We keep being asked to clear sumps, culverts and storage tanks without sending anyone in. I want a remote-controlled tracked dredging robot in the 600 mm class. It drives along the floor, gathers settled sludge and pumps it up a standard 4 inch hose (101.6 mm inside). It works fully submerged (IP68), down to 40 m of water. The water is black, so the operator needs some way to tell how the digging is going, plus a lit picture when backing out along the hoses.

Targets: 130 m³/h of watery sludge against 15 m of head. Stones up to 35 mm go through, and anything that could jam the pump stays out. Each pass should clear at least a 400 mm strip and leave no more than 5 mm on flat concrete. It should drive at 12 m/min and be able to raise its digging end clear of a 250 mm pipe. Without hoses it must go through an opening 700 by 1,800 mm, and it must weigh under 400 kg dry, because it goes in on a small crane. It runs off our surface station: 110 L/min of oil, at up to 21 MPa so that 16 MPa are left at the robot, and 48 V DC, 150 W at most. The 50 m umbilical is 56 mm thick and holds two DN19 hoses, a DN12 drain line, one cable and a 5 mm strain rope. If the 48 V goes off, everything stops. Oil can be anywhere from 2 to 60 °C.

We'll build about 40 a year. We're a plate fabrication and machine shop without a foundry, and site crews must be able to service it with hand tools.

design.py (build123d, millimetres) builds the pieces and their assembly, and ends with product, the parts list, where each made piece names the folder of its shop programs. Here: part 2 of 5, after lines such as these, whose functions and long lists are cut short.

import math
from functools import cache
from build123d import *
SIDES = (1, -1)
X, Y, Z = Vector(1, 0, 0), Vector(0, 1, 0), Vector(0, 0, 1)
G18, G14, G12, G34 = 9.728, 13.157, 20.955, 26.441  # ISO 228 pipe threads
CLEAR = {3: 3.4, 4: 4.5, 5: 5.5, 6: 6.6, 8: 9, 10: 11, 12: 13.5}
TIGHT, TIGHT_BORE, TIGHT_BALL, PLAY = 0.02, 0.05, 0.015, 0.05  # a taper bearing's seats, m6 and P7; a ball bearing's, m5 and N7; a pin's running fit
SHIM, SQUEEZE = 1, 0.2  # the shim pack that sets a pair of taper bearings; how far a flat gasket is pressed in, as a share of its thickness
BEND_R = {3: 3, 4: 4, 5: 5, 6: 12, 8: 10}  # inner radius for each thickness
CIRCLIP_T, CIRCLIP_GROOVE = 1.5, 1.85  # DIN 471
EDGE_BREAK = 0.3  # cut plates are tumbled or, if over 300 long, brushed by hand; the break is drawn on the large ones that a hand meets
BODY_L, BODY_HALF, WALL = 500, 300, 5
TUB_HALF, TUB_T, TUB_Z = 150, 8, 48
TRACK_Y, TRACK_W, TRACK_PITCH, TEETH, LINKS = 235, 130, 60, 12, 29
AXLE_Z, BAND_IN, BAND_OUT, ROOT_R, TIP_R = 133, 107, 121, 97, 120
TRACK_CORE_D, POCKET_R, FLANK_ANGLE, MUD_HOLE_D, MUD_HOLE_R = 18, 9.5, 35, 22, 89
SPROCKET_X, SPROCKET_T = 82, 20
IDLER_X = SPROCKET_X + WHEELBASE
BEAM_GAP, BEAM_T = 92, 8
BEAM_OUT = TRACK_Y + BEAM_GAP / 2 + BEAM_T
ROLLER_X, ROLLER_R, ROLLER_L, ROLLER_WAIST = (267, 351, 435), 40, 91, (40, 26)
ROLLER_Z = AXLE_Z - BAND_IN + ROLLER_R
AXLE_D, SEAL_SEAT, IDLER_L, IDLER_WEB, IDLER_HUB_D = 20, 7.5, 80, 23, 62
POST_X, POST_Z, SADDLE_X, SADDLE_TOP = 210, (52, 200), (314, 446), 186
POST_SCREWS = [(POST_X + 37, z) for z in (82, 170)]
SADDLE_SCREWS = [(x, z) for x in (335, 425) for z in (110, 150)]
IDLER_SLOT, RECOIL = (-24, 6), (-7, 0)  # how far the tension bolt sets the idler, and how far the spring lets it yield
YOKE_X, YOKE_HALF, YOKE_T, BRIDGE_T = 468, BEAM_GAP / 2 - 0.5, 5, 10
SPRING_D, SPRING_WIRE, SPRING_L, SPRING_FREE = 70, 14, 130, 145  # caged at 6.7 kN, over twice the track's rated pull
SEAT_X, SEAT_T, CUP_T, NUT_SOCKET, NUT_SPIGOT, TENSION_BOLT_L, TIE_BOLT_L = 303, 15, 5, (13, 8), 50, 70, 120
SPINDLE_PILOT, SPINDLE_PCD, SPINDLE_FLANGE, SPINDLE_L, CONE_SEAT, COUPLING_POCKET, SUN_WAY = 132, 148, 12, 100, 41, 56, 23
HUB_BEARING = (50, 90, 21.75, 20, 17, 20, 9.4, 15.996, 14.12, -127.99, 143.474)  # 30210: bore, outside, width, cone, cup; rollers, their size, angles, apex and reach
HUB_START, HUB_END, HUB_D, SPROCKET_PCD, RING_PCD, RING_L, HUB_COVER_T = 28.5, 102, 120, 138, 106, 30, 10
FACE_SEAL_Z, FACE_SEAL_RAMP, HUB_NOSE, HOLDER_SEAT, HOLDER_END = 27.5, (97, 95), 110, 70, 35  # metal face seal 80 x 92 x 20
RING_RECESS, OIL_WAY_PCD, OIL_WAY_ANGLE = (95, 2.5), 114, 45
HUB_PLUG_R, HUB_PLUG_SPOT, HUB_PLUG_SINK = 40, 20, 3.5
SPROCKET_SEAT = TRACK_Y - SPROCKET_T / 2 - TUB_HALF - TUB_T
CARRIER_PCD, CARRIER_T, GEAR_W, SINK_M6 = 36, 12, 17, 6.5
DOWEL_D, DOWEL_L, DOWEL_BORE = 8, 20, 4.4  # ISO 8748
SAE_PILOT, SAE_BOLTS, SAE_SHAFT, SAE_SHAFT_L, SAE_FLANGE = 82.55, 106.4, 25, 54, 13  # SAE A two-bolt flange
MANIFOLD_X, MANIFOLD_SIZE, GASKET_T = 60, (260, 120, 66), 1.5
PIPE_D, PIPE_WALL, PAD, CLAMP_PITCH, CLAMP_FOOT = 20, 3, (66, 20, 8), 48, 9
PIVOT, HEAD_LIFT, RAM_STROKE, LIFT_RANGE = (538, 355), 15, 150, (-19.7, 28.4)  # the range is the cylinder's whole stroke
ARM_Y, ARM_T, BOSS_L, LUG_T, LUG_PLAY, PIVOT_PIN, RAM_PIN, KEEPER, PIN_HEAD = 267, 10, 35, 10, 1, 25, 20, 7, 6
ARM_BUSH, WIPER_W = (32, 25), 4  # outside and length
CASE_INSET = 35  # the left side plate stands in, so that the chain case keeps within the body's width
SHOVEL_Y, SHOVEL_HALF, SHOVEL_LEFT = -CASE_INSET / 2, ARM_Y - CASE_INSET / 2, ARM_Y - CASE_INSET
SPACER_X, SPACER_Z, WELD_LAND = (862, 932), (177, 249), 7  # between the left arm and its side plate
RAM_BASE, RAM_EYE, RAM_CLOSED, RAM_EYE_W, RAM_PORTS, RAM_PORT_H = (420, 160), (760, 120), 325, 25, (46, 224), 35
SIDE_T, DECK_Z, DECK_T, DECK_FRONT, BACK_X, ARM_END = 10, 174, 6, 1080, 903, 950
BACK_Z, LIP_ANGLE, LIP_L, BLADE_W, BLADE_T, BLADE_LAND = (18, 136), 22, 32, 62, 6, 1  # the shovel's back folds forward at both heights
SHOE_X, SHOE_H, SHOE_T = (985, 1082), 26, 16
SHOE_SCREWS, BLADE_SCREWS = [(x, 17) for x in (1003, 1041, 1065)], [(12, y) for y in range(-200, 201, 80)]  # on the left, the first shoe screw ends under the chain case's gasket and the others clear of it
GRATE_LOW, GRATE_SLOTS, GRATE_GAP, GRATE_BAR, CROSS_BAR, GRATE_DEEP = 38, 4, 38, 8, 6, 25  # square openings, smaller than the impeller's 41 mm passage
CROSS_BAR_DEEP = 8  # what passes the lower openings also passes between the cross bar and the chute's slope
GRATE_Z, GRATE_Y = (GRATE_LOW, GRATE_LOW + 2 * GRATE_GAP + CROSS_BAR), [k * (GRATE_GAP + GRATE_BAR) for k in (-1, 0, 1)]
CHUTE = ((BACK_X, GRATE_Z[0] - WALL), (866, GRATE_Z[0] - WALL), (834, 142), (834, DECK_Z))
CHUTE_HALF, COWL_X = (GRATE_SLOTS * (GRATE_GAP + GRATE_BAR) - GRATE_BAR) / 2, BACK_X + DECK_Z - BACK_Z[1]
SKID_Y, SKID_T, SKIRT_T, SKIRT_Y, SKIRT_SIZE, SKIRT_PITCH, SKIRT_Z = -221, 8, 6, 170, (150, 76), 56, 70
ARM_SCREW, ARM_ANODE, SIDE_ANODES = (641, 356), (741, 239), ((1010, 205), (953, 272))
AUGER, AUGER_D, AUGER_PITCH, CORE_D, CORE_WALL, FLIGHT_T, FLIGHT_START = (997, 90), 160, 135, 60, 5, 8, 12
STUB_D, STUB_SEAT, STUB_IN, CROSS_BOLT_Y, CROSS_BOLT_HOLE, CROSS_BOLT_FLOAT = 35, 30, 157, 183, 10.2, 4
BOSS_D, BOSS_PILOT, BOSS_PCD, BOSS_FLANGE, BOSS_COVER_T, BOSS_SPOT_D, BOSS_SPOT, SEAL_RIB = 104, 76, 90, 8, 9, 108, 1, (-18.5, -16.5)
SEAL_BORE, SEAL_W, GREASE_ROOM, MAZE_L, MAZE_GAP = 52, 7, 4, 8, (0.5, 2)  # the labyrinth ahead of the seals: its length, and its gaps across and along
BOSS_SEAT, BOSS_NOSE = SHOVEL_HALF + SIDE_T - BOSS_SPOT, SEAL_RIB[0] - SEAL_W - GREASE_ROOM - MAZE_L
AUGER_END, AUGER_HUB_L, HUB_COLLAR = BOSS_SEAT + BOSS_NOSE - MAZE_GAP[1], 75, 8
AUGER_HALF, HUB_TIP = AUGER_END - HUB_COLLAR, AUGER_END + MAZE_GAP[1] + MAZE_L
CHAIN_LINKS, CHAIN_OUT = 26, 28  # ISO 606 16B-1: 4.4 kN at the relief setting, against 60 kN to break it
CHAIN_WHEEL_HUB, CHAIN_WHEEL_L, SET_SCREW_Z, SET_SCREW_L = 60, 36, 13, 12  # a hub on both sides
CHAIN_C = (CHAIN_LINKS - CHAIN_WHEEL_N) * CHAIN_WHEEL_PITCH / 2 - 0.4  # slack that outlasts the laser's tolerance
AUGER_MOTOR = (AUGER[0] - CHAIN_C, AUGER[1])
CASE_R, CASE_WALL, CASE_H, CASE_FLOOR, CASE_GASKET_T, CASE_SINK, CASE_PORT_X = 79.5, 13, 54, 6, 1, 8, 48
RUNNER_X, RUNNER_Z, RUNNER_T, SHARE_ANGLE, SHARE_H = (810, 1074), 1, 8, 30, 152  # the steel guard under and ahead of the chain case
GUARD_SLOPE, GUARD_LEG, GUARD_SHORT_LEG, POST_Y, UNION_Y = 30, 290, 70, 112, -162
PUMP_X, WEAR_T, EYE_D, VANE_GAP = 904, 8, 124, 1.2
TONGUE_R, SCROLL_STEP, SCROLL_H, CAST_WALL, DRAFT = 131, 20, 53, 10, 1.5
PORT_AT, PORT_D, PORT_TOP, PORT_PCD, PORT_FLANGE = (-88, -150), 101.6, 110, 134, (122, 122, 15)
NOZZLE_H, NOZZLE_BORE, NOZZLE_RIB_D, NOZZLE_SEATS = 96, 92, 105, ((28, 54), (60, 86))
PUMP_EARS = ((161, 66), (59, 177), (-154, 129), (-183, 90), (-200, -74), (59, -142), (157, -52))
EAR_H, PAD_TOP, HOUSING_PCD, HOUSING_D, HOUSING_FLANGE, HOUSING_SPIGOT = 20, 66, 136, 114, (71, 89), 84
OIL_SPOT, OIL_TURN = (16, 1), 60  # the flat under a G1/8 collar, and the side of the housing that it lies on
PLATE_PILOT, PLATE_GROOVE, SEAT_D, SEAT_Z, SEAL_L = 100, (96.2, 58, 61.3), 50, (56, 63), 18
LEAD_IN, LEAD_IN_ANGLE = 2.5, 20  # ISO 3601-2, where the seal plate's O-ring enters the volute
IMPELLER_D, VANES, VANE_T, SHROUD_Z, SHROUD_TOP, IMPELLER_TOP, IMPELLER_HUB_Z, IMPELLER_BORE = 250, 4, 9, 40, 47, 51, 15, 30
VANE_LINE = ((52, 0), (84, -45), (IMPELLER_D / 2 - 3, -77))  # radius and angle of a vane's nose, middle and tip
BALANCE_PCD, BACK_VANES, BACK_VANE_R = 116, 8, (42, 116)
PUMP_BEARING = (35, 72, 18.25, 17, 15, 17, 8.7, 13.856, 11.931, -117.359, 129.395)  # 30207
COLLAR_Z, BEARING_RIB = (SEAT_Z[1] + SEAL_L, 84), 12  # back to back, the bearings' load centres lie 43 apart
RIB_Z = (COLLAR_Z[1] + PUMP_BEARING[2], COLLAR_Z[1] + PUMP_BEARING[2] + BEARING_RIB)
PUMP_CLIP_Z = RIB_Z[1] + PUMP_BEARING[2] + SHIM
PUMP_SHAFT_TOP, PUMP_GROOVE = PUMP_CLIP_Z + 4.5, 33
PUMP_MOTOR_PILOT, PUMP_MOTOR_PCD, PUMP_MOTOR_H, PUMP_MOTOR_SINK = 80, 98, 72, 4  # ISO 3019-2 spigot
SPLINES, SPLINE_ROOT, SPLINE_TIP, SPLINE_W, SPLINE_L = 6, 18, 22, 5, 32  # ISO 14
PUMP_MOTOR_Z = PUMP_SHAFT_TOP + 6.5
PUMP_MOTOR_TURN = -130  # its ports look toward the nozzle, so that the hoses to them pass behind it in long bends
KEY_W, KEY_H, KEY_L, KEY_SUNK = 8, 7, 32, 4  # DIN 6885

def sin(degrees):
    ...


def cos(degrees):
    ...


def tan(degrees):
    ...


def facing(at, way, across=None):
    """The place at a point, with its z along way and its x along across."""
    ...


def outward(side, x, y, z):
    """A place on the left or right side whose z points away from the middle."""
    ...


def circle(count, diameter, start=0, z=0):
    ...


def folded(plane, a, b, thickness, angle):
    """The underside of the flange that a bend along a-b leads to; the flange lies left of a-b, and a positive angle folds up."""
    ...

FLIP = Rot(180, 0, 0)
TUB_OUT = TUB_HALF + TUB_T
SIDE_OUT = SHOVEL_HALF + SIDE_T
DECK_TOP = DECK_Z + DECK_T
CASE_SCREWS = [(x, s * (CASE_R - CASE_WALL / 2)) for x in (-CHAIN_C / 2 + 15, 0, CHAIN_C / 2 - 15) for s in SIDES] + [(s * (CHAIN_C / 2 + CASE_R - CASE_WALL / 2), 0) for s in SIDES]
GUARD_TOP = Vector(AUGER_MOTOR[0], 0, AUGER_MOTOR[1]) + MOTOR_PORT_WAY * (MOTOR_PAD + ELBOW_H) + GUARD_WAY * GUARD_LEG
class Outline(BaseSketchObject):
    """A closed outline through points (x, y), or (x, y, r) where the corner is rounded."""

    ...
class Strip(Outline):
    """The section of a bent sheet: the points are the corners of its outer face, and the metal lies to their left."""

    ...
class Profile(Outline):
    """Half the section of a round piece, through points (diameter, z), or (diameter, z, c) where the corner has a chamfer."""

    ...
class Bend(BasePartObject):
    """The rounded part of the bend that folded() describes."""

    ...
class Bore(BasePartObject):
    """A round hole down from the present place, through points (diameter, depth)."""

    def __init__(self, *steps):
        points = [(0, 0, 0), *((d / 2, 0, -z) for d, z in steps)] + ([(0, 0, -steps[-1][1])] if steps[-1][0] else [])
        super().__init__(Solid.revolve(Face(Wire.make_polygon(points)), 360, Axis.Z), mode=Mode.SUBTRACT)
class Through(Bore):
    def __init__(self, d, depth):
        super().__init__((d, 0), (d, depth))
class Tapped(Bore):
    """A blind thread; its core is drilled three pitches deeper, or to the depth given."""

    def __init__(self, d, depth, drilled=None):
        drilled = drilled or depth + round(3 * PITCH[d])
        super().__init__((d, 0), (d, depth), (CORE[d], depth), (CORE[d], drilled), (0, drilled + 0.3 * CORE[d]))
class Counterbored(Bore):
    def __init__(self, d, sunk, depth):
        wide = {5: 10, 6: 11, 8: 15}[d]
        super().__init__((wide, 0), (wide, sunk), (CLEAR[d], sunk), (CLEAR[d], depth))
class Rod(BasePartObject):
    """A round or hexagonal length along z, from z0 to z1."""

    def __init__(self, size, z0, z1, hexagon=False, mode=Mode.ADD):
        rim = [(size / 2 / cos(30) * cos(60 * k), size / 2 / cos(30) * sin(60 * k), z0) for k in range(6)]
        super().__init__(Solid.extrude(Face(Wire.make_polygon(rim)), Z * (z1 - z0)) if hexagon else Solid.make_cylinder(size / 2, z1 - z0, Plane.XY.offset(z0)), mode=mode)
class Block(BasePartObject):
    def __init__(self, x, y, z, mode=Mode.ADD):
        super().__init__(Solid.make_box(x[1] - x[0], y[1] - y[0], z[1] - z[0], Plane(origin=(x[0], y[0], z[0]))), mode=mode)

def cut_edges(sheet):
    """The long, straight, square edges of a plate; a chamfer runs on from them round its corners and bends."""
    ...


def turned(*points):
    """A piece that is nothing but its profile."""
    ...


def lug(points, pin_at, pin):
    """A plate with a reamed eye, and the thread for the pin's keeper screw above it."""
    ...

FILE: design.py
# ---------------------------------------------------------------- track frames


def beam_plate(rear, hump, broken=False):
    low = ROLLER_Z - 16
    with BuildPart() as plate:
        with BuildSketch(Plane.XZ):
            Outline((rear, low + 4), (ROLLER_X[0] - 15, low, 10), (ROLLER_X[-1] + 15, low, 15), (498, 94, 20), (630, 94, 14), (622, 162, 14), (503, 168, 20),
                    (460, AXLE_Z, 10), *hump, (rear, AXLE_Z))
            with Locations(*[(x, ROLLER_Z) for x in ROLLER_X]):
                Circle(10.4 / 2, mode=Mode.SUBTRACT)
            with Locations((IDLER_X + sum(IDLER_SLOT) / 2, AXLE_Z)):
                SlotCenterToCenter(IDLER_SLOT[1] - IDLER_SLOT[0], AXLE_D + 0.3, mode=Mode.SUBTRACT)
        extrude(amount=BEAM_T / 2, both=True)
        if broken:
            chamfer(cut_edges(plate.part), EDGE_BREAK)
    return plate.part


def make_outer_beam_plate(broken=True):
    return beam_plate(POST_X + BEAM_T + BEND_R[BEAM_T], [], broken)


def make_inner_beam_plate():
    return beam_plate(POST_X + BEAM_T, [(SADDLE_X[1], AXLE_Z), (SADDLE_X[1], SADDLE_TOP - BEAM_T), (SADDLE_X[0], SADDLE_TOP - BEAM_T), (SADDLE_X[0], AXLE_Z)])


def make_beam_post():
    middle = sum(POST_Z) / 2
    with BuildPart() as post:
        with BuildSketch():
            Strip(BEAM_T, (POST_X + 44, BEAM_OUT + BEAM_T), (POST_X, BEAM_OUT + BEAM_T), (POST_X, TUB_OUT), (POST_X + 47, TUB_OUT))
        extrude(amount=POST_Z[1] - middle, both=True)
        with Locations(*[facing((x, TUB_OUT, z - middle), -Y) for x, z in POST_SCREWS]):
            Through(8, BEAM_T)
        with BuildSketch(Plane.YZ.offset(POST_X)):  # way of the tension bolt
            with Locations((TRACK_Y, 0)):
                SlotCenterToCenter(2 * (AXLE_Z - middle), 24, rotation=90)
        extrude(amount=BEAM_T, mode=Mode.SUBTRACT)
    return post.part


def make_beam_saddle():
    middle = sum(SADDLE_X) / 2
    with BuildPart() as saddle:
        with BuildSketch(Plane.YZ):
            Strip(BEAM_T, (BEAM_OUT, AXLE_Z), (BEAM_OUT, SADDLE_TOP), (TUB_OUT, SADDLE_TOP), (TUB_OUT, 92))
        extrude(amount=SADDLE_X[1] - middle, both=True)
        with Locations(*[facing((x - middle, TUB_OUT, z), -Y) for x, z in SADDLE_SCREWS]):
            Through(8, BEAM_T)
    return saddle.part


def make_spring_seat():  # the tension bolt screws through it, and a spanner reaches bolt and lock nut between post and saddle
    with BuildPart() as seat:
        with BuildSketch(Plane.YZ):
            Rectangle(BEAM_GAP, 60)
            Circle(12 / 2, mode=Mode.SUBTRACT)
        extrude(amount=-SEAT_T)
    return seat.part


SPRING_GUIDE = SPRING_D - 2 * SPRING_WIRE - 3


def make_spring_cup():  # welded to the yoke; its spigot meets the spring nut's at the end of the recoil
    top = CUP_T + SPRING_L + RECOIL[0] - NUT_SPIGOT
    return turned((13, 0), (SPRING_D, 0, 0.5), (SPRING_D, CUP_T, 0.5), (SPRING_GUIDE, CUP_T), (SPRING_GUIDE, top, 1), (13, top))


def make_spring_nut():  # the tie bolt draws it to the yoke and cages the spring; it sits on the tension bolt's tip
    (socket, deep), top = NUT_SOCKET, CUP_T + NUT_SPIGOT
    with BuildPart() as nut:
        with BuildSketch(Plane.XZ):
            Profile((0, deep), (socket, deep), (socket, 0), (SPRING_D, 0, 0.5), (SPRING_D, CUP_T, 0.5), (SPRING_GUIDE, CUP_T), (SPRING_GUIDE, top, 1), (0, top))
        revolve(axis=Axis.Z)
        with Locations((0, 0, top)):
            Tapped(12, 29)
    return nut.part


def make_yoke_bridge():
    with BuildPart() as bridge:
        with BuildSketch(Plane.YZ):
            Rectangle(2 * (YOKE_HALF - YOKE_T), 40)
            Circle(CLEAR[12] / 2, mode=Mode.SUBTRACT)
        extrude(amount=BRIDGE_T)
    return bridge.part


def make_yoke_cheek():
    reach = IDLER_X - YOKE_X
    with BuildPart() as cheek:
        with BuildSketch(Plane.XZ):
            Outline((-YOKE_T, -20), (reach + 20, -20, 12), (reach + 20, 20, 12), (-YOKE_T, 20))
            with Locations((reach, 0)):
                Circle(AXLE_D / 2, mode=Mode.SUBTRACT)
        extrude(amount=YOKE_T / 2, both=True)
    return cheek.part


def make_recoil_spring():
    return turned((SPRING_D - 2 * SPRING_WIRE, 0), (SPRING_D, 0), (SPRING_D, SPRING_L), (SPRING_D - 2 * SPRING_WIRE, SPRING_L))


def wheel(length, middle, *outside):
    """A roller or hub with seats for two bushes and two seals; grease goes in at its middle and purges out past the lips."""
    h = length / 2
    with BuildPart() as body:
        with BuildSketch(Plane.XZ):
            Profile(*outside, (35, h, 0.5), (35, h - SEAL_SEAT), (26, h - SEAL_SEAT, 0.5), (26, SEAL_SEAT - h, 0.5), (35, SEAL_SEAT - h), (35, -h, 0.5))
        revolve(axis=Axis.Z)
        with Locations(facing((middle / 2, 0, 0), X)):
            Through(6, middle / 2)
    return body.part


def make_bottom_roller():
    h, d, (waist, half) = ROLLER_L / 2, 2 * ROLLER_R, ROLLER_WAIST
    return wheel(ROLLER_L, waist, (d, -h, 1.5), (d, -half), (waist, -half), (waist, half), (d, half), (d, h, 1.5))


def make_idler_hub():
    h = IDLER_L / 2
    return wheel(IDLER_L, IDLER_HUB_D, (56, -h, 1), (56, -IDLER_WEB), (IDLER_HUB_D, -IDLER_WEB), (IDLER_HUB_D, IDLER_WEB), (56, IDLER_WEB), (56, h, 1))


def make_idler_disc():
    d = 2 * BAND_IN
    return turned((56.2, 0, 0.5), (d, 0, 1.5), (d, 15, 1.5), (d - 20, 15), (d - 28, 9), (120, 9), (104, 5), (56.2, 5))


def axle(length, stock):
    with BuildPart() as pin:
        with BuildSketch(Plane.XZ):
            Profile((0, -length / 2), (AXLE_D - PLAY + 2 * stock, -length / 2, 1 + stock), (AXLE_D - PLAY + 2 * stock, length / 2, 1 + stock), (0, length / 2))
        revolve(axis=Axis.Z)
        with Locations(Pos(0, 0, length / 2), FLIP * Pos(0, 0, length / 2)):
            Tapped(10, 20)
    return pin.part


def make_roller_axle(stock=0):
    return axle(BEAM_GAP, stock)


def make_idler_axle(stock=0):
    return axle(BEAM_GAP + 2 * BEAM_T + 1, stock)




OIL_WAY_PORT = Rot(0, 0, OIL_WAY_ANGLE) * Pos(OIL_WAY_PCD / 2, 0, -TUB_T) * FLIP
OIL_WAY, OIL_WAY_L = Rot(0, 0, OIL_WAY_ANGLE) * facing((164 / 2, 0, SPINDLE_FLANGE / 2), X), 64


def make_spindle():
    bore, pilot = HUB_BEARING[0] + TIGHT, SAE_PILOT + 0.05  # an O-ring lies in the pilot's mouth
    with BuildPart() as spindle:
        with BuildSketch(Plane.XZ):
            Profile((SPINDLE_PILOT, -TUB_T, 1), (SPINDLE_PILOT, 0), (164, 0, 0.5), (164, SPINDLE_FLANGE, 1), (HOLDER_SEAT, SPINDLE_FLANGE), (HOLDER_SEAT, CONE_SEAT, 1),
                    (bore, CONE_SEAT), (bore, SPINDLE_L, 0.4), (SUN_WAY, SPINDLE_L, 0.5), (SUN_WAY, COUPLING_POCKET, 0.5), (38, COUPLING_POCKET), (38, -1.5, 0.5), (pilot, -1.5),
                    (pilot, 2.6 - TUB_T), (pilot + 3.2, 2.6 - TUB_T), (pilot + 3.2, -TUB_T, 0.3))
        revolve(axis=Axis.Z)
        with Locations(*circle(8, SPINDLE_PCD, 22.5, SPINDLE_FLANGE)):
            Through(CLEAR[8], SPINDLE_FLANGE)
        with Locations(*circle(2, SAE_BOLTS, 90, SPINDLE_FLANGE)):
            Through(12, SPINDLE_FLANGE + TUB_T)
        with Locations(*circle(3, CARRIER_PCD, 60, SPINDLE_L)):
            Tapped(6, 13)
        with Locations(*circle(3, CARRIER_PCD, 0, SPINDLE_L)):  # dowels carry the planet carrier's torque
            Bore((DOWEL_D, 0), (DOWEL_D, 12), (7.8, 12), (7.8, 14), (0, 16.3))
        with Locations(OIL_WAY_PORT):  # the compensator's port, and the plugged way from it to the gears' oil
            Tapped(G18, 10, TUB_T + SPINDLE_FLANGE / 2)
        with Locations(OIL_WAY):
            Tapped(8, 11, OIL_WAY_L)
    return spindle.part


def make_seal_holder():  # carries the standing half of the face seal; its skirt makes a labyrinth with the hub's nose
    (mouth, floor), back, face = FACE_SEAL_RAMP, FACE_SEAL_Z - 10.5, FACE_SEAL_Z - 1
    return turned((HOLDER_SEAT - TIGHT_BORE, SPINDLE_FLANGE, 0.5), (HUB_D, SPINDLE_FLANGE, 0.5), (HUB_D, HOLDER_END, 1), (HUB_NOSE + 2, HOLDER_END, 0.5), (HUB_NOSE + 2, face),
                  (mouth, face), (floor, back), (HOLDER_SEAT - TIGHT_BORE, back))


def make_drive_hub():
    outside, width = HUB_BEARING[1] - TIGHT_BORE, HUB_BEARING[2]
    with BuildPart() as hub:
        with BuildSketch(Plane.XZ):
            Profile((HUB_NOSE, HUB_START, 1), (HUB_NOSE, SPROCKET_SEAT - 12), (156, SPROCKET_SEAT - 12, 1), (156, SPROCKET_SEAT, 1), (HUB_D, SPROCKET_SEAT), (HUB_D, HUB_END, 1),
                    (outside, HUB_END, 0.5), (outside, SPINDLE_L - SHIM - width), (80, SPINDLE_L - SHIM - width), (80, CONE_SEAT + width), (outside, CONE_SEAT + width),
                    (outside, FACE_SEAL_Z + 10.5, 0.5), (FACE_SEAL_RAMP[1], FACE_SEAL_Z + 10.5), (FACE_SEAL_RAMP[0], HUB_START))
        revolve(axis=Axis.Z)
        with Locations(*circle(6, SPROCKET_PCD, 15, SPROCKET_SEAT)):
            Through(8, 12)
        with Locations(*circle(8, RING_PCD, 22.5, HUB_END)):
            Tapped(6, 14)
    return hub.part


def make_hub_cover():  # both faces of the ring gear are joined with anaerobic flange sealant
    with BuildPart() as cover:
        with BuildSketch(Plane.XZ):
            Profile((0, -2), (RING_RECESS[0] - 0.1, -2, 0.5), (RING_RECESS[0] - 0.1, 0), (HUB_D, 0), (HUB_D, HUB_COVER_T, 1), (0, HUB_COVER_T))
        revolve(axis=Axis.Z)
        with Locations(*circle(8, RING_PCD, 22.5, HUB_COVER_T)):
            Counterbored(6, SINK_M6, HUB_COVER_T)
        with Locations((HUB_PLUG_R, 0, HUB_COVER_T)):  # the oil plug: turned to the top it fills and vents the hub, to the bottom it drains it
            Through(HUB_PLUG_SPOT, HUB_PLUG_SINK)
            Through(G18, HUB_COVER_T + 2)
    return cover.part


def make_sprocket():  # its teeth pass through the track's windows and take the cores between them
    apex, far = ROOT_R + POCKET_R - POCKET_R / sin(FLANK_ANGLE), TIP_R + 5
    with BuildPart() as sprocket:
        with BuildSketch():
            Circle(TIP_R)
            with PolarLocations(0, TEETH):
                Outline((apex, 0, POCKET_R), (far, (apex - far) * tan(FLANK_ANGLE)), (far, (far - apex) * tan(FLANK_ANGLE)), mode=Mode.SUBTRACT)
            with PolarLocations(MUD_HOLE_R, TEETH // 2, 45):
                Circle(MUD_HOLE_D / 2, mode=Mode.SUBTRACT)
            Circle(HUB_D / 2 + 0.2, mode=Mode.SUBTRACT)
            with PolarLocations(SPROCKET_PCD / 2, 6, 15):
                Circle(CLEAR[8] / 2, mode=Mode.SUBTRACT)
        extrude(amount=SPROCKET_T)
    return sprocket.part


# ---------------------------------------------------------------- head


def lift_arm(root, broken):
    """Its window takes a lifting sling; root is the outline from the middle of its second arch round to its top."""
    x, z = PIVOT
    heel, crown = (x + 32 * cos(240), z + 32 * sin(240)), (x + 32 * cos(120), z + 32 * sin(120))
    with BuildPart() as arm:
        with BuildSketch(Plane.XZ):
            with BuildLine():
                ThreePointArc(crown, (x - 32, z), heel)
                Line(heel, (566, 300))
                ThreePointArc((566, 300), (656, 280), (742, 212))  # this arch clears the track by 9 with the head right down and the idler right forward
                ThreePointArc((742, 212), *root[:2])
                Polyline(*root[1:], (884, 242))
                ThreePointArc((884, 242), (756, 256), (660, 336))
                Polyline((660, 336), (650, 392), (600, 418), crown)
            make_face()
            Outline((576, 333, 6), (624, 312, 6), (625, 360, 6), (577, 376, 6), mode=Mode.SUBTRACT)
            with Locations(PIVOT):
                Circle(44.3 / 2, mode=Mode.SUBTRACT)
            with Locations(ARM_ANODE):
                Circle(CLEAR[10] / 2, mode=Mode.SUBTRACT)
            with Locations(ARM_SCREW):  # a thread for a hose guide or an accessory, which its screw keeps clean
                Circle(8 / 2, mode=Mode.SUBTRACT)
        extrude(amount=ARM_T / 2, both=True)
        if broken:
            chamfer(arm.edges().filter_by(Plane.XZ).filter_by(lambda e: e.length > 35), EDGE_BREAK)
    return arm.part


def make_lift_arm(broken=True):
    return lift_arm([(810, 183), (872, 140), (BACK_X + 140 - BACK_Z[1], 140), (COWL_X, DECK_Z), (ARM_END, DECK_Z), (ARM_END, 246)], broken)


def make_left_lift_arm(broken=True):  # it passes over the chain case and ends on the spacer
    end, low, high = SPACER_X[1] - WELD_LAND, SPACER_Z[0] + WELD_LAND, SPACER_Z[1] - WELD_LAND
    return lift_arm([(794, 191), (850, low), (end, low), (end, high)], broken)


SPACER_T = CASE_INSET - SIDE_T - ARM_T


def make_arm_spacer():
    with BuildPart() as spacer:
        with BuildSketch(Plane.XZ):
            with Locations((sum(SPACER_X) / 2, sum(SPACER_Z) / 2)):
                RectangleRounded(SPACER_X[1] - SPACER_X[0], SPACER_Z[1] - SPACER_Z[0], 5)
        extrude(amount=SPACER_T / 2, both=True)
    return spacer.part


def make_arm_boss(stock=0):  # the two are bored in line once the head is welded
    bore, lead = ARM_BUSH[0] - 2 * stock, 0.5 + stock
    return turned((bore, -BOSS_L, lead), (52, -BOSS_L, 1), (52, -ARM_T), (44, -ARM_T), (44, 0, 0.5), (bore, 0, lead))


def pin(d, length):
    with BuildPart() as shank:
        with BuildSketch(Plane.XZ):
            Profile((0, -length), (d - PLAY, -length, 1.5), (d - PLAY, 0), (d + 2 * KEEPER + 13, 0), (d + 2 * KEEPER + 13, PIN_HEAD, 1), (0, PIN_HEAD))
        revolve(axis=Axis.Z)
        with Locations((d / 2 + KEEPER, 0, PIN_HEAD)):
            Through(CLEAR[6], PIN_HEAD)
    return shank.part


PIVOT_PIN_L, GREASE_WAY = BOSS_L + 2 * (LUG_T + LUG_PLAY) + 2, 3
PIN_TIP, PIN_OUTLET = Pos(0, 0, -PIVOT_PIN_L) * FLIP, facing((0, PIVOT_PIN / 2, -LUG_T - LUG_PLAY - BOSS_L / 2), Y)


def make_pivot_pin():  # grease goes in at its tip and out into the bush's groove
    with BuildPart() as greased:
        add(pin(PIVOT_PIN, PIVOT_PIN_L))
        with Locations(PIN_TIP):
            Tapped(6, 8, PIVOT_PIN_L + PIN_OUTLET.position.Z + GREASE_WAY)
        with Locations(PIN_OUTLET):
            Through(GREASE_WAY, PIVOT_PIN / 2)
    return greased.part


def make_cylinder_pin():
    return pin(RAM_PIN, RAM_EYE_W + 2 * (LUG_T + LUG_PLAY) + 2)


def side_plate(side, stock):
    """The seat of the auger's bearing housing is bored and faced in line with the other once the head is welded."""
    middle, (nose, low), rear, top = (AUGER[0] - CHAIN_C / 2, AUGER[1]), (RUNNER_X[1] + 26, RUNNER_Z + RUNNER_T / 2), SPACER_X[0] - WELD_LAND, SPACER_Z[1] + WELD_LAND
    with BuildPart() as plate:
        with BuildSketch(Plane.XZ):
            if side > 0:  # the left plate carries the auger's motor, bedded in flange sealant, and the oil-filled chain case
                Outline((nose, low, 12), (RUNNER_X[0] - 10, low, 4), (RUNNER_X[0] - 10, AUGER[1]), (rear, AUGER[1]), (rear, top, 10), (SPACER_X[1] + 15, top, 20),
                        (1030, 228, 30), (nose, DECK_TOP, 20))
                with Locations(middle):
                    SlotCenterToCenter(CHAIN_C, 2 * CASE_R + 2)
                    with Locations(*CASE_SCREWS):
                        Circle(5 / 2, mode=Mode.SUBTRACT)
                with Locations(AUGER_MOTOR):
                    Circle(SAE_PILOT / 2 + 0.15, mode=Mode.SUBTRACT)
                    with PolarLocations(SAE_BOLTS / 2, 2, GUARD_SLOPE):
                        Circle(10 / 2, mode=Mode.SUBTRACT)
            else:
                Outline((1090, 2, 12), (893, 12, 55), (866, 200, 60), (902, 270, 30), (957, 302, 14), (1000, 268, 14))
            with Locations(AUGER):
                Circle((BOSS_PILOT + PLAY) / 2 - stock, mode=Mode.SUBTRACT)
                with PolarLocations(BOSS_PCD / 2, 4, 45):
                    Circle(6 / 2, mode=Mode.SUBTRACT)
            with Locations(*SHOE_SCREWS):
                Circle(6 / 2, mode=Mode.SUBTRACT)
            with Locations(SIDE_ANODES[side < 0]):
                Circle(CLEAR[10] / 2, mode=Mode.SUBTRACT)
        extrude(amount=SIDE_T / 2, both=True)
        if not stock:
            if side > 0:  # the right one is tumbled
                chamfer(cut_edges(plate.part), EDGE_BREAK)
            with Locations(outward(side, AUGER[0], SIDE_T / 2, AUGER[1])):
                Through(BOSS_SPOT_D, BOSS_SPOT)
    return plate.part


def make_left_side_plate(stock=0):
    return side_plate(1, stock)


def make_right_side_plate(stock=0):
    return side_plate(-1, stock)


RUNNER = Plane.XY.offset(RUNNER_Z)
RUNNER_IN = SHOVEL_LEFT + SIDE_T
SHARE_FOOT = RUNNER_IN + (BEND_R[RUNNER_T] + RUNNER_T) * sin(SHARE_ANGLE)
SHARE_FOLD = ((RUNNER_X[1] + (BODY_HALF - SHARE_FOOT) * tan(SHARE_ANGLE), BODY_HALF), (RUNNER_X[1], SHARE_FOOT))


def make_case_guard(broken=True):  # a runner under the chain case, folded up ahead of it into a share that turns the sludge in to the auger
    wide = math.dist(*SHARE_FOLD)
    with BuildPart() as guard:
        with BuildSketch(RUNNER):
            Outline((RUNNER_X[0], RUNNER_IN), (RUNNER_X[1] - 15, RUNNER_IN), *SHARE_FOLD[::-1], (RUNNER_X[0] + 30, BODY_HALF, 20))
            with Locations((AUGER[0] - CHAIN_C / 2 + CASE_PORT_X, RUNNER_IN + CASE_H / 2 + 1)):  # the case's drain plug
                Circle(10, mode=Mode.SUBTRACT)
        extrude(amount=RUNNER_T)
        Bend(RUNNER, *SHARE_FOLD, RUNNER_T, 90)
        with BuildSketch(folded(RUNNER, *SHARE_FOLD, RUNNER_T, 90)):
            Outline((0, 0), (wide, 0), (wide, SHARE_H), (-5, SHARE_H, 20), (-5, 20))
        extrude(amount=RUNNER_T)
        if broken:  # the edges toward the side plate stay square for the weld
            chamfer(cut_edges(guard.part).filter_by(lambda e: e.center().Y > SHARE_FOOT + 1), EDGE_BREAK)
    return guard.part


def make_deck(broken=True):
    under, inner, visor = Plane.XY.offset(DECK_Z), ARM_Y - ARM_T, ((DECK_FRONT, 205), (DECK_FRONT, -205))
    with BuildPart() as deck:
        with BuildSketch(under):
            Outline(*visor, (1024, -ARM_Y), (ARM_END + 1, -ARM_Y), (ARM_END + 1, -inner), (810, -inner), (755, -218, 10), (755, -165), (705, -100, 20), (705, 110, 20),
                    (740, 150, 10), (800, 150, 10), (830, 178, 10), (875, 178, 10), (875, SHOVEL_LEFT), (1056, SHOVEL_LEFT))
            with Locations((PUMP_X, 0)):  # the pump's mouth opens only into the chute
                Circle(EYE_D / 2 + 2, mode=Mode.SUBTRACT)
                with Locations((COWL_X - PUMP_X - 1, 0)):
                    Rectangle(30, EYE_D, align=(Align.MIN, Align.CENTER))
                with Locations(*PUMP_SCREWS):
                    Circle(CLEAR[10] / 2, mode=Mode.SUBTRACT)
        extrude(amount=DECK_T)
        Bend(under, *visor, DECK_T, -50)
        with BuildSketch(folded(under, *visor, DECK_T, -50)):
            Outline((0, 0), (math.dist(*visor), 0), (math.dist(*visor) - 14, 36, 10), (14, 36, 10))
        extrude(amount=DECK_T)
        if broken:
            chamfer(cut_edges(deck.part), EDGE_BREAK)
    return deck.part


SKIRT_SCREWS = [s * (SKIRT_Y + k * SKIRT_PITCH) for s in SIDES for k in (-1, 0, 1)]


def make_shovel_back(broken=True):  # a trough round the auger, with the suction mouth low in its middle
    low, high = BACK_Z
    with BuildPart() as back:
        with BuildSketch(Plane.XZ):
            Strip(WALL, (COWL_X, DECK_Z), (BACK_X, high), (BACK_X, low), (BACK_X + LIP_L * cos(LIP_ANGLE), low - LIP_L * sin(LIP_ANGLE)))
        extrude(amount=SHOVEL_HALF, both=True)
        with BuildSketch(Plane.YZ.offset(BACK_X)):
            with Locations((0, sum(GRATE_Z) / 2)):
                RectangleRounded(2 * CHUTE_HALF, GRATE_Z[1] - GRATE_Z[0], 6)
            with Locations(*[(y, SKIRT_Z) for y in SKIRT_SCREWS]):
                Circle(CLEAR[6] / 2)
        extrude(amount=WALL, mode=Mode.SUBTRACT)
        with Locations(*[BLADE_SEAT * Pos(x, y, BLADE_T + WALL) for x, y in BLADE_SCREWS]):
            Through(CLEAR[6], WALL)
        if broken:  # the edge under the deck stays square for the weld
            chamfer(cut_edges(back.part).filter_by(lambda e: e.center().Z < DECK_Z - WALL), EDGE_BREAK)
    return back.part


def make_scraper_blade():  # its bevel lies along the floor, so that stones ride up and don't lodge
    with BuildPart() as blade:
        with BuildSketch(Plane.XZ):
            Outline((0, 0), (BLADE_W, 0), (BLADE_W, BLADE_LAND), (BLADE_W - (BLADE_T - BLADE_LAND) / tan(LIP_ANGLE), BLADE_T), (0, BLADE_T))
        extrude(amount=SHOVEL_HALF - 1, both=True)  # with play between the side plates, so that it slides out under the auger
        with Locations(*[(x, y, BLADE_T) for x, y in BLADE_SCREWS]):
            Through(6, BLADE_T)
    return blade.part

def make_shoe():  # the head rides on two, which keep the auger 10 off the floor
    rear, front = SHOE_X
    with BuildPart() as shoe:
        with BuildSketch(Plane.XZ):
            Outline((rear, 6), (rear + 8, 0, 10), (front - 16, 0, 25), (front, 10, 4), (front - 4, SHOE_H, 4), (rear, SHOE_H, 4))
        extrude(amount=SHOE_T / 2, both=True)
        with Locations(*[facing((x, SHOE_T / 2, z), Y) for x, z in SHOE_SCREWS]):  # countersunk on both faces, so that a shoe fits either side
            Bore((13.5, 0), (CLEAR[6], 3.45), (CLEAR[6], SHOE_T - 3.45), (13.5, SHOE_T))
    return shoe.part


def make_grate_bar():  # welded at both ends; the gaps stop what the pump can't pass
    with BuildPart() as bar:
        with BuildSketch(Plane.XZ):
            Outline((BACK_X + WALL, GRATE_Z[0]), (BACK_X + WALL, GRATE_Z[1]), (BACK_X + WALL - GRATE_DEEP, GRATE_Z[1], 10), (BACK_X + WALL - GRATE_DEEP, GRATE_Z[0]))
            with Locations((BACK_X + WALL, sum(GRATE_Z) / 2)):
                Rectangle(2 * CROSS_BAR_DEEP, CROSS_BAR + 0.4, mode=Mode.SUBTRACT)
        extrude(amount=GRATE_BAR / 2, both=True)
    return bar.part


def make_cross_bar():  # let into the front of the grate's bars
    with BuildPart() as bar:
        with BuildSketch():
            Rectangle(CROSS_BAR_DEEP, 2 * CHUTE_HALF, align=(Align.MAX, Align.CENTER))
        extrude(amount=CROSS_BAR / 2, both=True)
    return bar.part


def make_suction_chute():  # leads from the shovel's mouth up to the pump
    with BuildPart() as chute:
        with BuildSketch(Plane.XZ):
            Strip(WALL, *CHUTE[::-1])
        extrude(amount=CHUTE_HALF, both=True)
    return chute.part


CHUTE_OUTSIDE = [(*p, BEND_R[WALL] + WALL) for p in CHUTE[1:3]]


def make_chute_side():
    with BuildPart() as side:
        with BuildSketch(Plane.XZ):
            Outline(CHUTE[0], *CHUTE_OUTSIDE, CHUTE[3], (COWL_X, DECK_Z), (BACK_X, BACK_Z[1], BEND_R[WALL] + WALL))
        extrude(amount=WALL / 2, both=True)
    return side.part


def make_head_lug():  # it runs round the whole chute, so that deck and shovel back take its moment
    return lug([(738, DECK_Z), (734, 96, 24), (850, 25, 20), (BACK_X, 25), CHUTE[0], *CHUTE_OUTSIDE, CHUTE[3]], RAM_EYE, RAM_PIN)


def make_skid():  # it fends what the shovel spills off the track
    clear = BACK_X - SKIRT_T - 16
    with BuildPart() as skid:
        with BuildSketch(Plane.XZ):
            Outline((BACK_X, 120), (880, 130), (880, DECK_Z), (858, DECK_Z), (858, 114, 15), (760, 130), (772, 36, 15), (clear, 20, 8), (clear, 88, 5), (BACK_X, 88))
            with Locations(RAM_EYE):  # the way of the reamer to the head's lugs, and of a drift to their pin
                Circle(RAM_PIN / 2 + 4, mode=Mode.SUBTRACT)
        extrude(amount=SKID_T / 2, both=True)
    return skid.part


def make_skirt():
    with BuildPart() as skirt:
        with BuildSketch(Plane.YZ):
            with Locations((0, 12 - SKIRT_SIZE[1] / 2)):
                RectangleRounded(*SKIRT_SIZE, 6)
            with GridLocations(SKIRT_PITCH, 0, 3, 1):
                Circle(CLEAR[6] / 2, mode=Mode.SUBTRACT)
        extrude(amount=-SKIRT_T)
    return skirt.part


def make_pipe_post():
    top, x = GUARD_TOP.Z - PIPE_D / 2, GUARD_TOP.X
    with BuildPart() as post:
        with BuildSketch(Plane.XZ):
            Outline((x - 2, DECK_TOP), (x + 26, DECK_TOP), (x + 20, top - 40, 20), (x + PAD[0] / 2, top - 22, 10), (x + PAD[0] / 2, top), (x - PAD[0] / 2, top),
                    (x - PAD[0] / 2, top - 20, 4), (x - 6, top - 24, 8))
        extrude(amount=PAD[1] / 2, both=True)
        with Locations(*[(x + s * CLAMP_PITCH / 2, 0, top) for s in SIDES]):
            Tapped(6, 10)
    return post.part




def make_auger_tube():
    with BuildPart() as tube:
        Rod(CORE_D, -AUGER_HALF, AUGER_HALF)
        Rod(CORE_D - 2 * CORE_WALL, -AUGER_HALF, AUGER_HALF, mode=Mode.SUBTRACT)
        with Locations(*[facing((CORE_D / 2, 0, s * CROSS_BOLT_Y), X) for s in SIDES]):
            Through(CROSS_BOLT_HOLE, CORE_D)
    return tube.part


AUGER_BORE, MAZE_D = STUB_D + PLAY, SEAL_BORE - 2 * MAZE_GAP[0]
MAZE_GROOVE = (MAZE_D - 4, HUB_TIP - MAZE_L / 2 - 1, HUB_TIP - MAZE_L / 2 + 1)


def make_auger_hub(stock=0):  # its tip runs inside the bearing housing as a labyrinth; bore and tip are finished once the auger is welded
    d, bore, tip, end, (floor, low, high) = CORE_D - 2 * CORE_WALL - 0.4, AUGER_BORE - 2 * stock, MAZE_D + 2 * stock, HUB_TIP - AUGER_HUB_L, MAZE_GROOVE
    with BuildPart() as hub:
        with BuildSketch(Plane.XZ):
            Profile((bore, end), (d, end, 1), (d, AUGER_HALF), (CORE_D - 1, AUGER_HALF, 2), (CORE_D - 1, AUGER_END, 0.5), (tip, AUGER_END), (tip, low), (floor, low), (floor, high), (tip, high),
                    (tip, HUB_TIP, 0.5 + stock), (bore, HUB_TIP, 1 + stock))
        revolve(axis=Axis.Z)
        with Locations(facing((d / 2, 0, CROSS_BOLT_Y), X)):
            Through(CROSS_BOLT_HOLE, d)
    return hub.part


def flight_sheet(hand, inner, outer, start, end, below, above):
    """A helicoid between two radii and two angles, from below to above its middle surface, square to that surface."""
    lead = AUGER_PITCH / 2 / math.pi
    radii = [inner + (outer - inner) * k / 6 for k in range(7)]
    sections = []
    for k in range(13):
        angle = start + (end - start) * k / 12
        place = Rot(0, 0, hand * angle) * Pos(0, 0, AUGER_PITCH * angle / 360)
        faces = [[Vector(r, 0, t * math.hypot(1, lead / r)) for r in radii] for t in (below, above)]
        sections.append(place * Wire([Edge.make_spline(faces[0]), Edge.make_line(faces[0][-1], faces[1][-1]), Edge.make_spline(faces[1][::-1]), Edge.make_line(faces[1][0], faces[0][0])]))
    return Solid.make_loft(sections)


def flight(hand):
    with BuildPart() as half_turn:
        add(flight_sheet(hand, CORE_D / 2 + 0.05, AUGER_D / 2, 0.5, 179.5, -FLIGHT_T / 2, FLIGHT_T / 2))
    return half_turn.part


def make_left_flight():  # right-handed: both hands feed the middle
    return flight(1)


def make_right_flight():
    return flight(-1)


BEARING_OUT, CHAIN_Y = BOSS_SEAT + BOSS_FLANGE, SIDE_OUT + CHAIN_OUT
STUB_ENDS, STUB_GROOVE, STUB_KEY_Y = (CHAIN_Y + CHAIN_WHEEL_L / 2, BEARING_OUT + 4.5), 28.6, CHAIN_Y + (CHAIN_WHEEL_L - KEY_L) / 2
STUB_KEYSEAT = (STUB_KEY_Y, KEY_L + KEY_W)  # middle and length; it is open at the stub's end


def stub_shaft(end, stock):
    """Bearing and housing go on at the bench, and all slides into the auger together; a screw in the end turns it to its cross bolt and draws it again.
    The seals run on a land that is induction-hardened to 52 HRC, and ground in one holding with the bearing's seat."""
    land, seat, slip, clip = STUB_D - PLAY + 2 * stock, STUB_SEAT + TIGHT_BALL + 2 * stock, STUB_SEAT - TIGHT, BEARING_OUT + CIRCLIP_T
    with BuildPart() as stub:
        with BuildSketch(Plane.XZ):
            Profile((0, STUB_IN), (land, STUB_IN, 1.5 + stock), (land, BEARING_OUT - 16, 0.8 + stock), (seat, BEARING_OUT - 16), (seat, clip - CIRCLIP_GROOVE),
                    (STUB_GROOVE, clip - CIRCLIP_GROOVE), (STUB_GROOVE, clip), (slip, clip), (slip, end, 0.5), (0, end))
        revolve(axis=Axis.Z)
        with Locations((0, 0, end)):
            Tapped(10, 16)
    return stub.part


def keyseat(at, d):
    """The sketch of a keyseat on the side of a shaft."""
    with BuildSketch(Plane.YZ.offset(d / 2 - KEY_SUNK)) as seat:
        with Locations((0, at[0])):
            SlotOverall(at[1], KEY_W, rotation=90)
    return seat.sketch


def make_drive_stub(stock=0):
    with BuildPart() as stub:
        add(stub_shaft(STUB_ENDS[0], stock))
        with BuildSketch(Plane.YZ):  # a slot, which takes up the weldment's scatter in width
            with Locations((0, CROSS_BOLT_Y)):
                SlotCenterToCenter(CROSS_BOLT_FLOAT, CROSS_BOLT_HOLE, rotation=90)
        extrude(amount=STUB_D, both=True, mode=Mode.SUBTRACT)
        extrude(keyseat(STUB_KEYSEAT, STUB_SEAT), amount=KEY_H, mode=Mode.SUBTRACT)
    return stub.part


def make_idle_stub(stock=0):  # it locates the auger
    with BuildPart() as stub:
        add(stub_shaft(STUB_ENDS[1], stock))
        with Locations(facing((STUB_D, 0, CROSS_BOLT_Y), X)):
            Through(CROSS_BOLT_HOLE, 2 * STUB_D)
    return stub.part


NOSE_D, NIPPLE_HOLE = BOSS_PILOT - 1, (7, 8.5)
BOSS_NIPPLE = facing((NOSE_D / 2, 0, SEAL_RIB[0] - SEAL_W - GREASE_ROOM / 2), X)


def make_auger_bearing_housing():  # bedded in flange sealant, as is its cover; grease from its nipple drives the sand out of the labyrinth
    with BuildPart() as housing:
        with BuildSketch(Plane.XZ):
            Profile((SEAL_BORE, BOSS_NOSE, 0.5), (NOSE_D, BOSS_NOSE, 4), (NOSE_D, -SIDE_T - 2), (BOSS_PILOT, -SIDE_T), (BOSS_PILOT, 0), (BOSS_D, 0), (BOSS_D, BOSS_FLANGE, 0.5),
                    (62 - TIGHT_BALL, BOSS_FLANGE, 0.5), (62 - TIGHT_BALL, BOSS_FLANGE - 16), (SEAL_BORE, BOSS_FLANGE - 16, 0.5), (SEAL_BORE, SEAL_RIB[1]), (44, SEAL_RIB[1]),
                    (44, SEAL_RIB[0]), (SEAL_BORE, SEAL_RIB[0]))
        revolve(axis=Axis.Z)
        with Locations(*circle(4, BOSS_PCD, 45, BOSS_FLANGE)):
            Bore((13.5, 0), (CLEAR[6], 3.45), (CLEAR[6], BOSS_FLANGE))
        with Locations(BOSS_NIPPLE):
            Tapped(6, *NIPPLE_HOLE)
            Through(GREASE_WAY, NOSE_D / 2)
    return housing.part


def make_bearing_cover():
    with BuildPart() as cover:
        with BuildSketch(Plane.XZ):
            Profile((0, 5), (54, 5), (54, 0, 0.5), (BOSS_D, 0, 0.5), (BOSS_D, BOSS_COVER_T, 1), (0, BOSS_COVER_T))
        revolve(axis=Axis.Z)
        with Locations(*circle(4, BOSS_PCD, 45, BOSS_COVER_T)):
            Counterbored(6, SINK_M6 - 0.5, BOSS_COVER_T)
    return cover.part


def case_rim():
    with BuildSketch() as rim:
        SlotCenterToCenter(CHAIN_C, 2 * CASE_R)
        SlotCenterToCenter(CHAIN_C, 2 * (CASE_R - CASE_WALL), mode=Mode.SUBTRACT)
        with Locations(*CASE_SCREWS):
            Circle(CLEAR[5] / 2, mode=Mode.SUBTRACT)
    return rim.sketch


CASE_FILLER, CASE_DRAIN = [facing((CASE_PORT_X, s * CASE_R, CASE_H / 2), Y * s) for s in (-1, 1)]


def make_chain_case():  # filled from above, where its compensator then screws in, and drained from below
    with BuildPart() as case:
        extrude(case_rim(), amount=CASE_H)
        with BuildSketch(Plane.XY.offset(CASE_H)):
            SlotCenterToCenter(CHAIN_C, 2 * (CASE_R - CASE_WALL))
        extrude(amount=-CASE_FLOOR)
        chamfer(case.faces().sort_by(Axis.Z)[-1].outer_wire().edges(), EDGE_BREAK)
        with Locations(*[(*p, CASE_H) for p in CASE_SCREWS]):
            Counterbored(5, CASE_SINK, CASE_H)
        for port, thread in ((CASE_FILLER, G14), (CASE_DRAIN, G18)):
            with Locations(port):
                Through(thread, CASE_WALL)
    return case.part


def make_chain_case_gasket():
    with BuildPart() as gasket:
        extrude(case_rim(), amount=CASE_GASKET_T)
    return gasket.part


# ---------------------------------------------------------------- slurry pump


def scroll(grow, tongue):
    """The volute's chamber in plan, grown on every side: four arcs from the tongue round to the port."""
    h = SCROLL_STEP / 2
    with BuildSketch() as plan:
        with BuildLine():
            for k, centre in enumerate(((h, h), (-h, h), (-h, -h), (h, -h))):
                arc = CenterArc(centre, TONGUE_R + h + k * SCROLL_STEP + grow, 90 * k - 90, 90 if k < 3 else 54)
            Polyline(arc @ 1, (PORT_AT[0], -TONGUE_R - grow), (h, -TONGUE_R - grow))
        make_face()
        with Locations(PORT_AT):
            Circle(PORT_D / 2 + 3 + grow)
        fillet(plan.vertices().sort_by_distance(PORT_AT)[:2], tongue)
    return plan.sketch


PORT_SCREWS = [Pos(*PORT_AT) * p for p in circle(4, PORT_PCD, 45)]
PORT_FEET = [(p.position.X, p.position.Y) for p in PORT_SCREWS[2:]]
PUMP_SCREWS = [*PUMP_EARS, *PORT_FEET]


class Boss(BasePartObject):
    """A drafted round that stands on the present place."""

    def __init__(self, d, height, mode=Mode.ADD):
        super().__init__(Solid.make_cone(d / 2, d / 2 - height * tan(DRAFT), height), mode=mode)


def volute_outside(stock=0):
    with BuildPart() as outside:
        extrude(scroll(CAST_WALL + 1, 12), amount=SCROLL_H + CAST_WALL, taper=DRAFT)
        fillet(outside.faces().sort_by(Axis.Z)[-1].edges(), 4)
        with Locations(*PUMP_EARS):
            Boss(34, EAR_H)
        fillet(outside.edges(Select.NEW), 2.5)
        Boss(164, PAD_TOP + stock)
        fillet(outside.edges().filter_by(GeomType.CIRCLE).filter_by(lambda e: e.length > 400).sort_by(Axis.Z)[0], 2.5)
        with BuildSketch():
            with Locations(PORT_AT):
                RectangleRounded(*PORT_FLANGE)
        extrude(amount=PORT_TOP + stock, taper=DRAFT)
        roof = SCROLL_H + CAST_WALL
        fillet(outside.edges(Select.NEW).filter_by_position(Axis.Z, roof - 0.01, roof + 0.01).filter_by(lambda e: (e @ 0.5).Y > PORT_AT[1] + 15), 2.5)
    return outside.part


def volute_room(stock=0):
    with BuildPart() as room:
        extrude(scroll(0, 8), amount=SCROLL_H, taper=DRAFT)
        fillet(room.faces().sort_by(Axis.Z)[-1].edges(), 5)
        with Locations(PORT_AT):
            Boss(PORT_D + 1, PORT_TOP + stock)
    return room.part


PLATE_BORE = PLATE_PILOT + PLAY
PLATE_SEAT = ((PLATE_BORE + 2 * LEAD_IN * tan(LEAD_IN_ANGLE), 0), (PLATE_BORE, LEAD_IN), (PLATE_BORE, PAD_TOP - SCROLL_H))


def make_volute():
    with BuildPart() as volute:
        add(volute_outside())
        add(volute_room(), mode=Mode.SUBTRACT)
        with Locations((0, 0, PAD_TOP)):  # the seal plate's seat; both edges of its lead-in are stoned round
            Bore(*PLATE_SEAT)
        with Locations(*circle(6, HOUSING_PCD, 30, PAD_TOP)):
            Through(8, PAD_TOP - SCROLL_H)
        with Locations(*[Pos(0, 0, PORT_TOP) * p for p in PORT_SCREWS]):
            Tapped(8, 16)
        with Locations(*[(*p, EAR_H) for p in PUMP_EARS]):
            Through(10, EAR_H)
        with Locations(*[Pos(p) * FLIP for p in PORT_FEET]):
            Tapped(10, 19)
    return volute.part


def volute_foot():
    with BuildSketch() as foot:
        add(scroll(CAST_WALL + 1, 12))
        with Locations(*PUMP_EARS):
            Circle(17)
        with Locations(PORT_AT):
            RectangleRounded(*PORT_FLANGE)
        with Locations(*PUMP_SCREWS):
            Circle(CLEAR[10] / 2, mode=Mode.SUBTRACT)
    return foot.sketch


def make_wear_plate():
    with BuildPart() as plate:
        extrude(volute_foot(), amount=-WEAR_T)
        Through(EYE_D, WEAR_T)
    return plate.part


def make_volute_shim():  # bedded in flange sealant; rim and vane edges are ground to one plane, so it is the vanes' gap, and a thinner one takes up their wear
    with BuildPart() as shim:
        extrude(volute_foot(), amount=-VANE_GAP)
        extrude(scroll(0, 8), amount=-VANE_GAP, mode=Mode.SUBTRACT)
    return shim.part


BALANCE_HOLES = circle(VANES, BALANCE_PCD, 30, SHROUD_TOP)


def impeller_casting(stock=0):
    """Semi-open, with vanes swept back for turning anticlockwise from above; low vanes on its back fling the grit away from the seal."""
    blank, back = IMPELLER_D + 3 * VANE_T, IMPELLER_TOP + stock - SHROUD_TOP
    with BuildPart() as casting:
        with BuildSketch(Plane.XZ):
            Profile((0, IMPELLER_HUB_Z - stock), (48 - stock / 2, IMPELLER_HUB_Z - stock), (60, SHROUD_Z), (blank, SHROUD_Z), (blank, SHROUD_TOP),
                    (60, SHROUD_TOP), (60 - back / 2, SHROUD_TOP + back), (0, SHROUD_TOP + back))
        revolve(axis=Axis.Z)
        with BuildSketch(Plane.XY.offset(SHROUD_Z), mode=Mode.PRIVATE) as vane:
            with BuildLine():
                path = ThreePointArc(*[(r * cos(a), r * sin(a)) for r, a in VANE_LINE], mode=Mode.PRIVATE)
            SlotArc(path, VANE_T + 2)
        blade = extrude(vane.sketch, amount=stock + SHROUD_Z, dir=-Z, taper=DRAFT, mode=Mode.PRIVATE)
        with PolarLocations(0, VANES):
            add(blade)
        fillet(casting.edges().filter_by_position(Axis.Z, SHROUD_Z, SHROUD_Z).filter_by(lambda e: e.length < 2 * IMPELLER_D), 3)
        with BuildSketch(Plane.XZ):  # shroud and vanes end in one drafted rim
            Profile((IMPELLER_D, SHROUD_TOP), (IMPELLER_D - 2 * (SHROUD_TOP + stock) * tan(DRAFT), -stock), (blank, -stock), (blank, SHROUD_TOP))
        revolve(axis=Axis.Z, mode=Mode.SUBTRACT)
        with BuildSketch(Plane.XY.offset(SHROUD_TOP)):
            with PolarLocations(sum(BACK_VANE_R) / 2, BACK_VANES, 7.5):
                SlotCenterToCenter(BACK_VANE_R[1] - BACK_VANE_R[0], VANE_T - 1)
        extrude(amount=IMPELLER_TOP - SHROUD_TOP, taper=3)
        fillet(casting.edges().filter_by_position(Axis.Z, SHROUD_TOP, SHROUD_TOP).filter_by(lambda e: e.length < 2 * IMPELLER_D), 2)
    return casting.part


def make_impeller():
    with BuildPart() as impeller:
        add(impeller_casting())
        Rod(IMPELLER_BORE + 0.02, 0, IMPELLER_TOP, mode=Mode.SUBTRACT)
        with Locations(*BALANCE_HOLES):  # they vent the room under the seal
            Through(10, SHROUD_TOP - SHROUD_Z)
        Block((0, IMPELLER_BORE / 2 + 3.3), (-KEY_W / 2, KEY_W / 2), (0, IMPELLER_TOP), mode=Mode.SUBTRACT)
    return impeller.part


IMPELLER_KEYSEAT = (IMPELLER_HUB_Z + KEY_L / 2, KEY_L + KEY_W)
SPLINE_HOLE = [(r * cos(a) - w * sin(a), r * sin(a) + w * cos(a)) for a in range(0, 360, 360 // SPLINES) for r, w in
               ((SPLINE_ROOT / 2 - 0.5, -SPLINE_W / 2 - 0.03), (SPLINE_TIP / 2, -SPLINE_W / 2 - 0.03), (SPLINE_TIP / 2, SPLINE_W / 2 + 0.03), (SPLINE_ROOT / 2 - 0.5, SPLINE_W / 2 + 0.03))]


def make_pump_shaft():
    d, seat, foot, top, clip = PUMP_BEARING[0], PUMP_BEARING[0] + TIGHT, IMPELLER_HUB_Z + 1, PUMP_SHAFT_TOP, PUMP_CLIP_Z + CIRCLIP_T
    with BuildPart() as shaft:
        with BuildSketch(Plane.XZ):
            Profile((0, foot), (IMPELLER_BORE, foot, 0.5), (IMPELLER_BORE, IMPELLER_TOP), (d, IMPELLER_TOP, 0.8), (d, COLLAR_Z[0]), (44, COLLAR_Z[0]), (44, COLLAR_Z[1]),
                    (seat, COLLAR_Z[1]), (seat, clip - CIRCLIP_GROOVE), (PUMP_GROOVE, clip - CIRCLIP_GROOVE), (PUMP_GROOVE, clip), (seat, clip), (seat, top, 0.5), (0, top))
        revolve(axis=Axis.Z)
        with Locations((0, 0, top)):  # takes the motor's splined shaft
            Bore((SPLINE_ROOT + 1, 0), (SPLINE_ROOT + 0.04, 0.5), (SPLINE_ROOT + 0.04, SPLINE_L + 5), (16, SPLINE_L + 5), (16, SPLINE_L + 7), (0, SPLINE_L + 11.8))
        with BuildSketch(Plane.XY.offset(top)):
            Outline(*SPLINE_HOLE)
        extrude(amount=-SPLINE_L, mode=Mode.SUBTRACT)
        with Locations(Pos(0, 0, foot) * FLIP):
            Tapped(10, 19)
        extrude(keyseat(IMPELLER_KEYSEAT, IMPELLER_BORE), amount=KEY_H, mode=Mode.SUBTRACT)
    return shaft.part


def make_seal_plate():  # flush with the volute's roof, so that no air stands under it; the seal's faces and spring lie above it, in the oil
    (floor, low, high), foot, top = PLATE_GROOVE, SCROLL_H + 1, HOUSING_FLANGE[0]
    with BuildPart() as plate:
        with BuildSketch(Plane.XZ):
            Profile((38, foot, 0.5), (PLATE_PILOT, foot, 1), (PLATE_PILOT, low), (floor, low), (floor, high), (PLATE_PILOT, high), (PLATE_PILOT, PAD_TOP), (156, PAD_TOP, 0.5), (156, top, 0.5),
                    (HOUSING_SPIGOT + 3.2, top, 0.3), (HOUSING_SPIGOT + 3.2, top - 2.6), (HOUSING_SPIGOT + 0.04, top - 2.6), (HOUSING_SPIGOT + 0.04, SEAT_Z[1]),
                    (SEAT_D, SEAT_Z[1], 0.5), (SEAT_D, SEAT_Z[0]), (38, SEAT_Z[0]))
        revolve(axis=Axis.Z)
        with Locations(*circle(6, HOUSING_PCD, 30, top)):
            Through(CLEAR[8], top - PAD_TOP)
    return plate.part


PUMP_OIL_PORTS = [Rot(0, 0, OIL_TURN) * facing((d / 2 - OIL_SPOT[1], 0, z), X)
                  for d, z in ((HOUSING_D, PUMP_CLIP_Z + 0.5), (156, sum(HOUSING_FLANGE) / 2))]  # filler with compensator, and drain


def make_pump_housing():  # full of oil, in which seal and bearings run
    (low, high), cup, recess, mouth = HOUSING_FLANGE, PUMP_BEARING[1] - TIGHT_BORE, PUMP_MOTOR_Z - 2.6, RIB_Z[1] + PUMP_BEARING[4]
    with BuildPart() as housing:
        with BuildSketch(Plane.XZ):
            Profile((76, PAD_TOP, 0.5), (HOUSING_SPIGOT, PAD_TOP, 0.8), (HOUSING_SPIGOT, low), (156, low, 0.5), (156, high, 0.5), (HOUSING_D, high), (HOUSING_D, PUMP_MOTOR_Z, 1),
                    (PUMP_MOTOR_PILOT + 3.2, PUMP_MOTOR_Z, 0.3), (PUMP_MOTOR_PILOT + 3.2, recess), (PUMP_MOTOR_PILOT + 0.04, recess), (PUMP_MOTOR_PILOT + 0.04, mouth),
                    (cup, mouth, 0.3), (cup, RIB_Z[1]), (63, RIB_Z[1]), (63, RIB_Z[0]), (cup, RIB_Z[0]), (cup, COLLAR_Z[1] + 2, 0.5), (76, COLLAR_Z[1] + 2))
        revolve(axis=Axis.Z)
        with Locations(*circle(6, HOUSING_PCD, 30, high)):
            Through(CLEAR[8], high - low)
        with Locations(*circle(4, PUMP_MOTOR_PCD, PUMP_MOTOR_TURN + 45, PUMP_MOTOR_Z)):
            Tapped(8, 15)
        for port in PUMP_OIL_PORTS:
            with Locations(port):
                Rod(OIL_SPOT[0], 0, OIL_SPOT[1], mode=Mode.SUBTRACT)
                Tapped(G18, 11, math.hypot(port.position.X, port.position.Y) - 36)
    return housing.part


def make_nozzle_gasket():
    with BuildPart() as gasket:
        with BuildSketch():
            RectangleRounded(PORT_FLANGE[0] - 4, PORT_FLANGE[1] - 4, PORT_FLANGE[2] - 2)
            Circle(PORT_D / 2, mode=Mode.SUBTRACT)
            with PolarLocations(PORT_PCD / 2, 4, 45):
                Circle(CLEAR[8] / 2, mode=Mode.SUBTRACT)
        extrude(amount=GASKET_T)
    return gasket.part


def make_nozzle():  # a 4 inch hose, 101.6 inside, goes 68 on over two ribs, and a 25 mm bolt clamp sits behind each
    seats = [p for low, high in NOZZLE_SEATS for p in ((NOZZLE_RIB_D, low), (PORT_D, low), (PORT_D, high), (NOZZLE_RIB_D, high))]
    with BuildPart() as nozzle:
        with BuildSketch(Plane.XZ):
            Profile((PORT_D, 0), (152, 0, 0.5), (152, 10, 1), (119, 10), *seats, (NOZZLE_RIB_D, NOZZLE_H - 8), (PORT_D - 2, NOZZLE_H), (NOZZLE_BORE, NOZZLE_H, 1), (NOZZLE_BORE, 24))
        revolve(axis=Axis.Z)
        with Locations(*circle(4, PORT_PCD, 45, 10)):
            Through(CLEAR[8], 10)
    return nozzle.part


# ---------------------------------------------------------------- bought parts

KEY_SIZE = {3: 2.5, 4: 3, 5: 4, 6: 5, 8: 6, 10: 8, 12: 10}
SPANNER, WELD_NUT = {6: 10, 8: 13, 10: 16, 12: 18}, {6: (11, 5), 8: (14, 6.5), 10: (17, 8)}
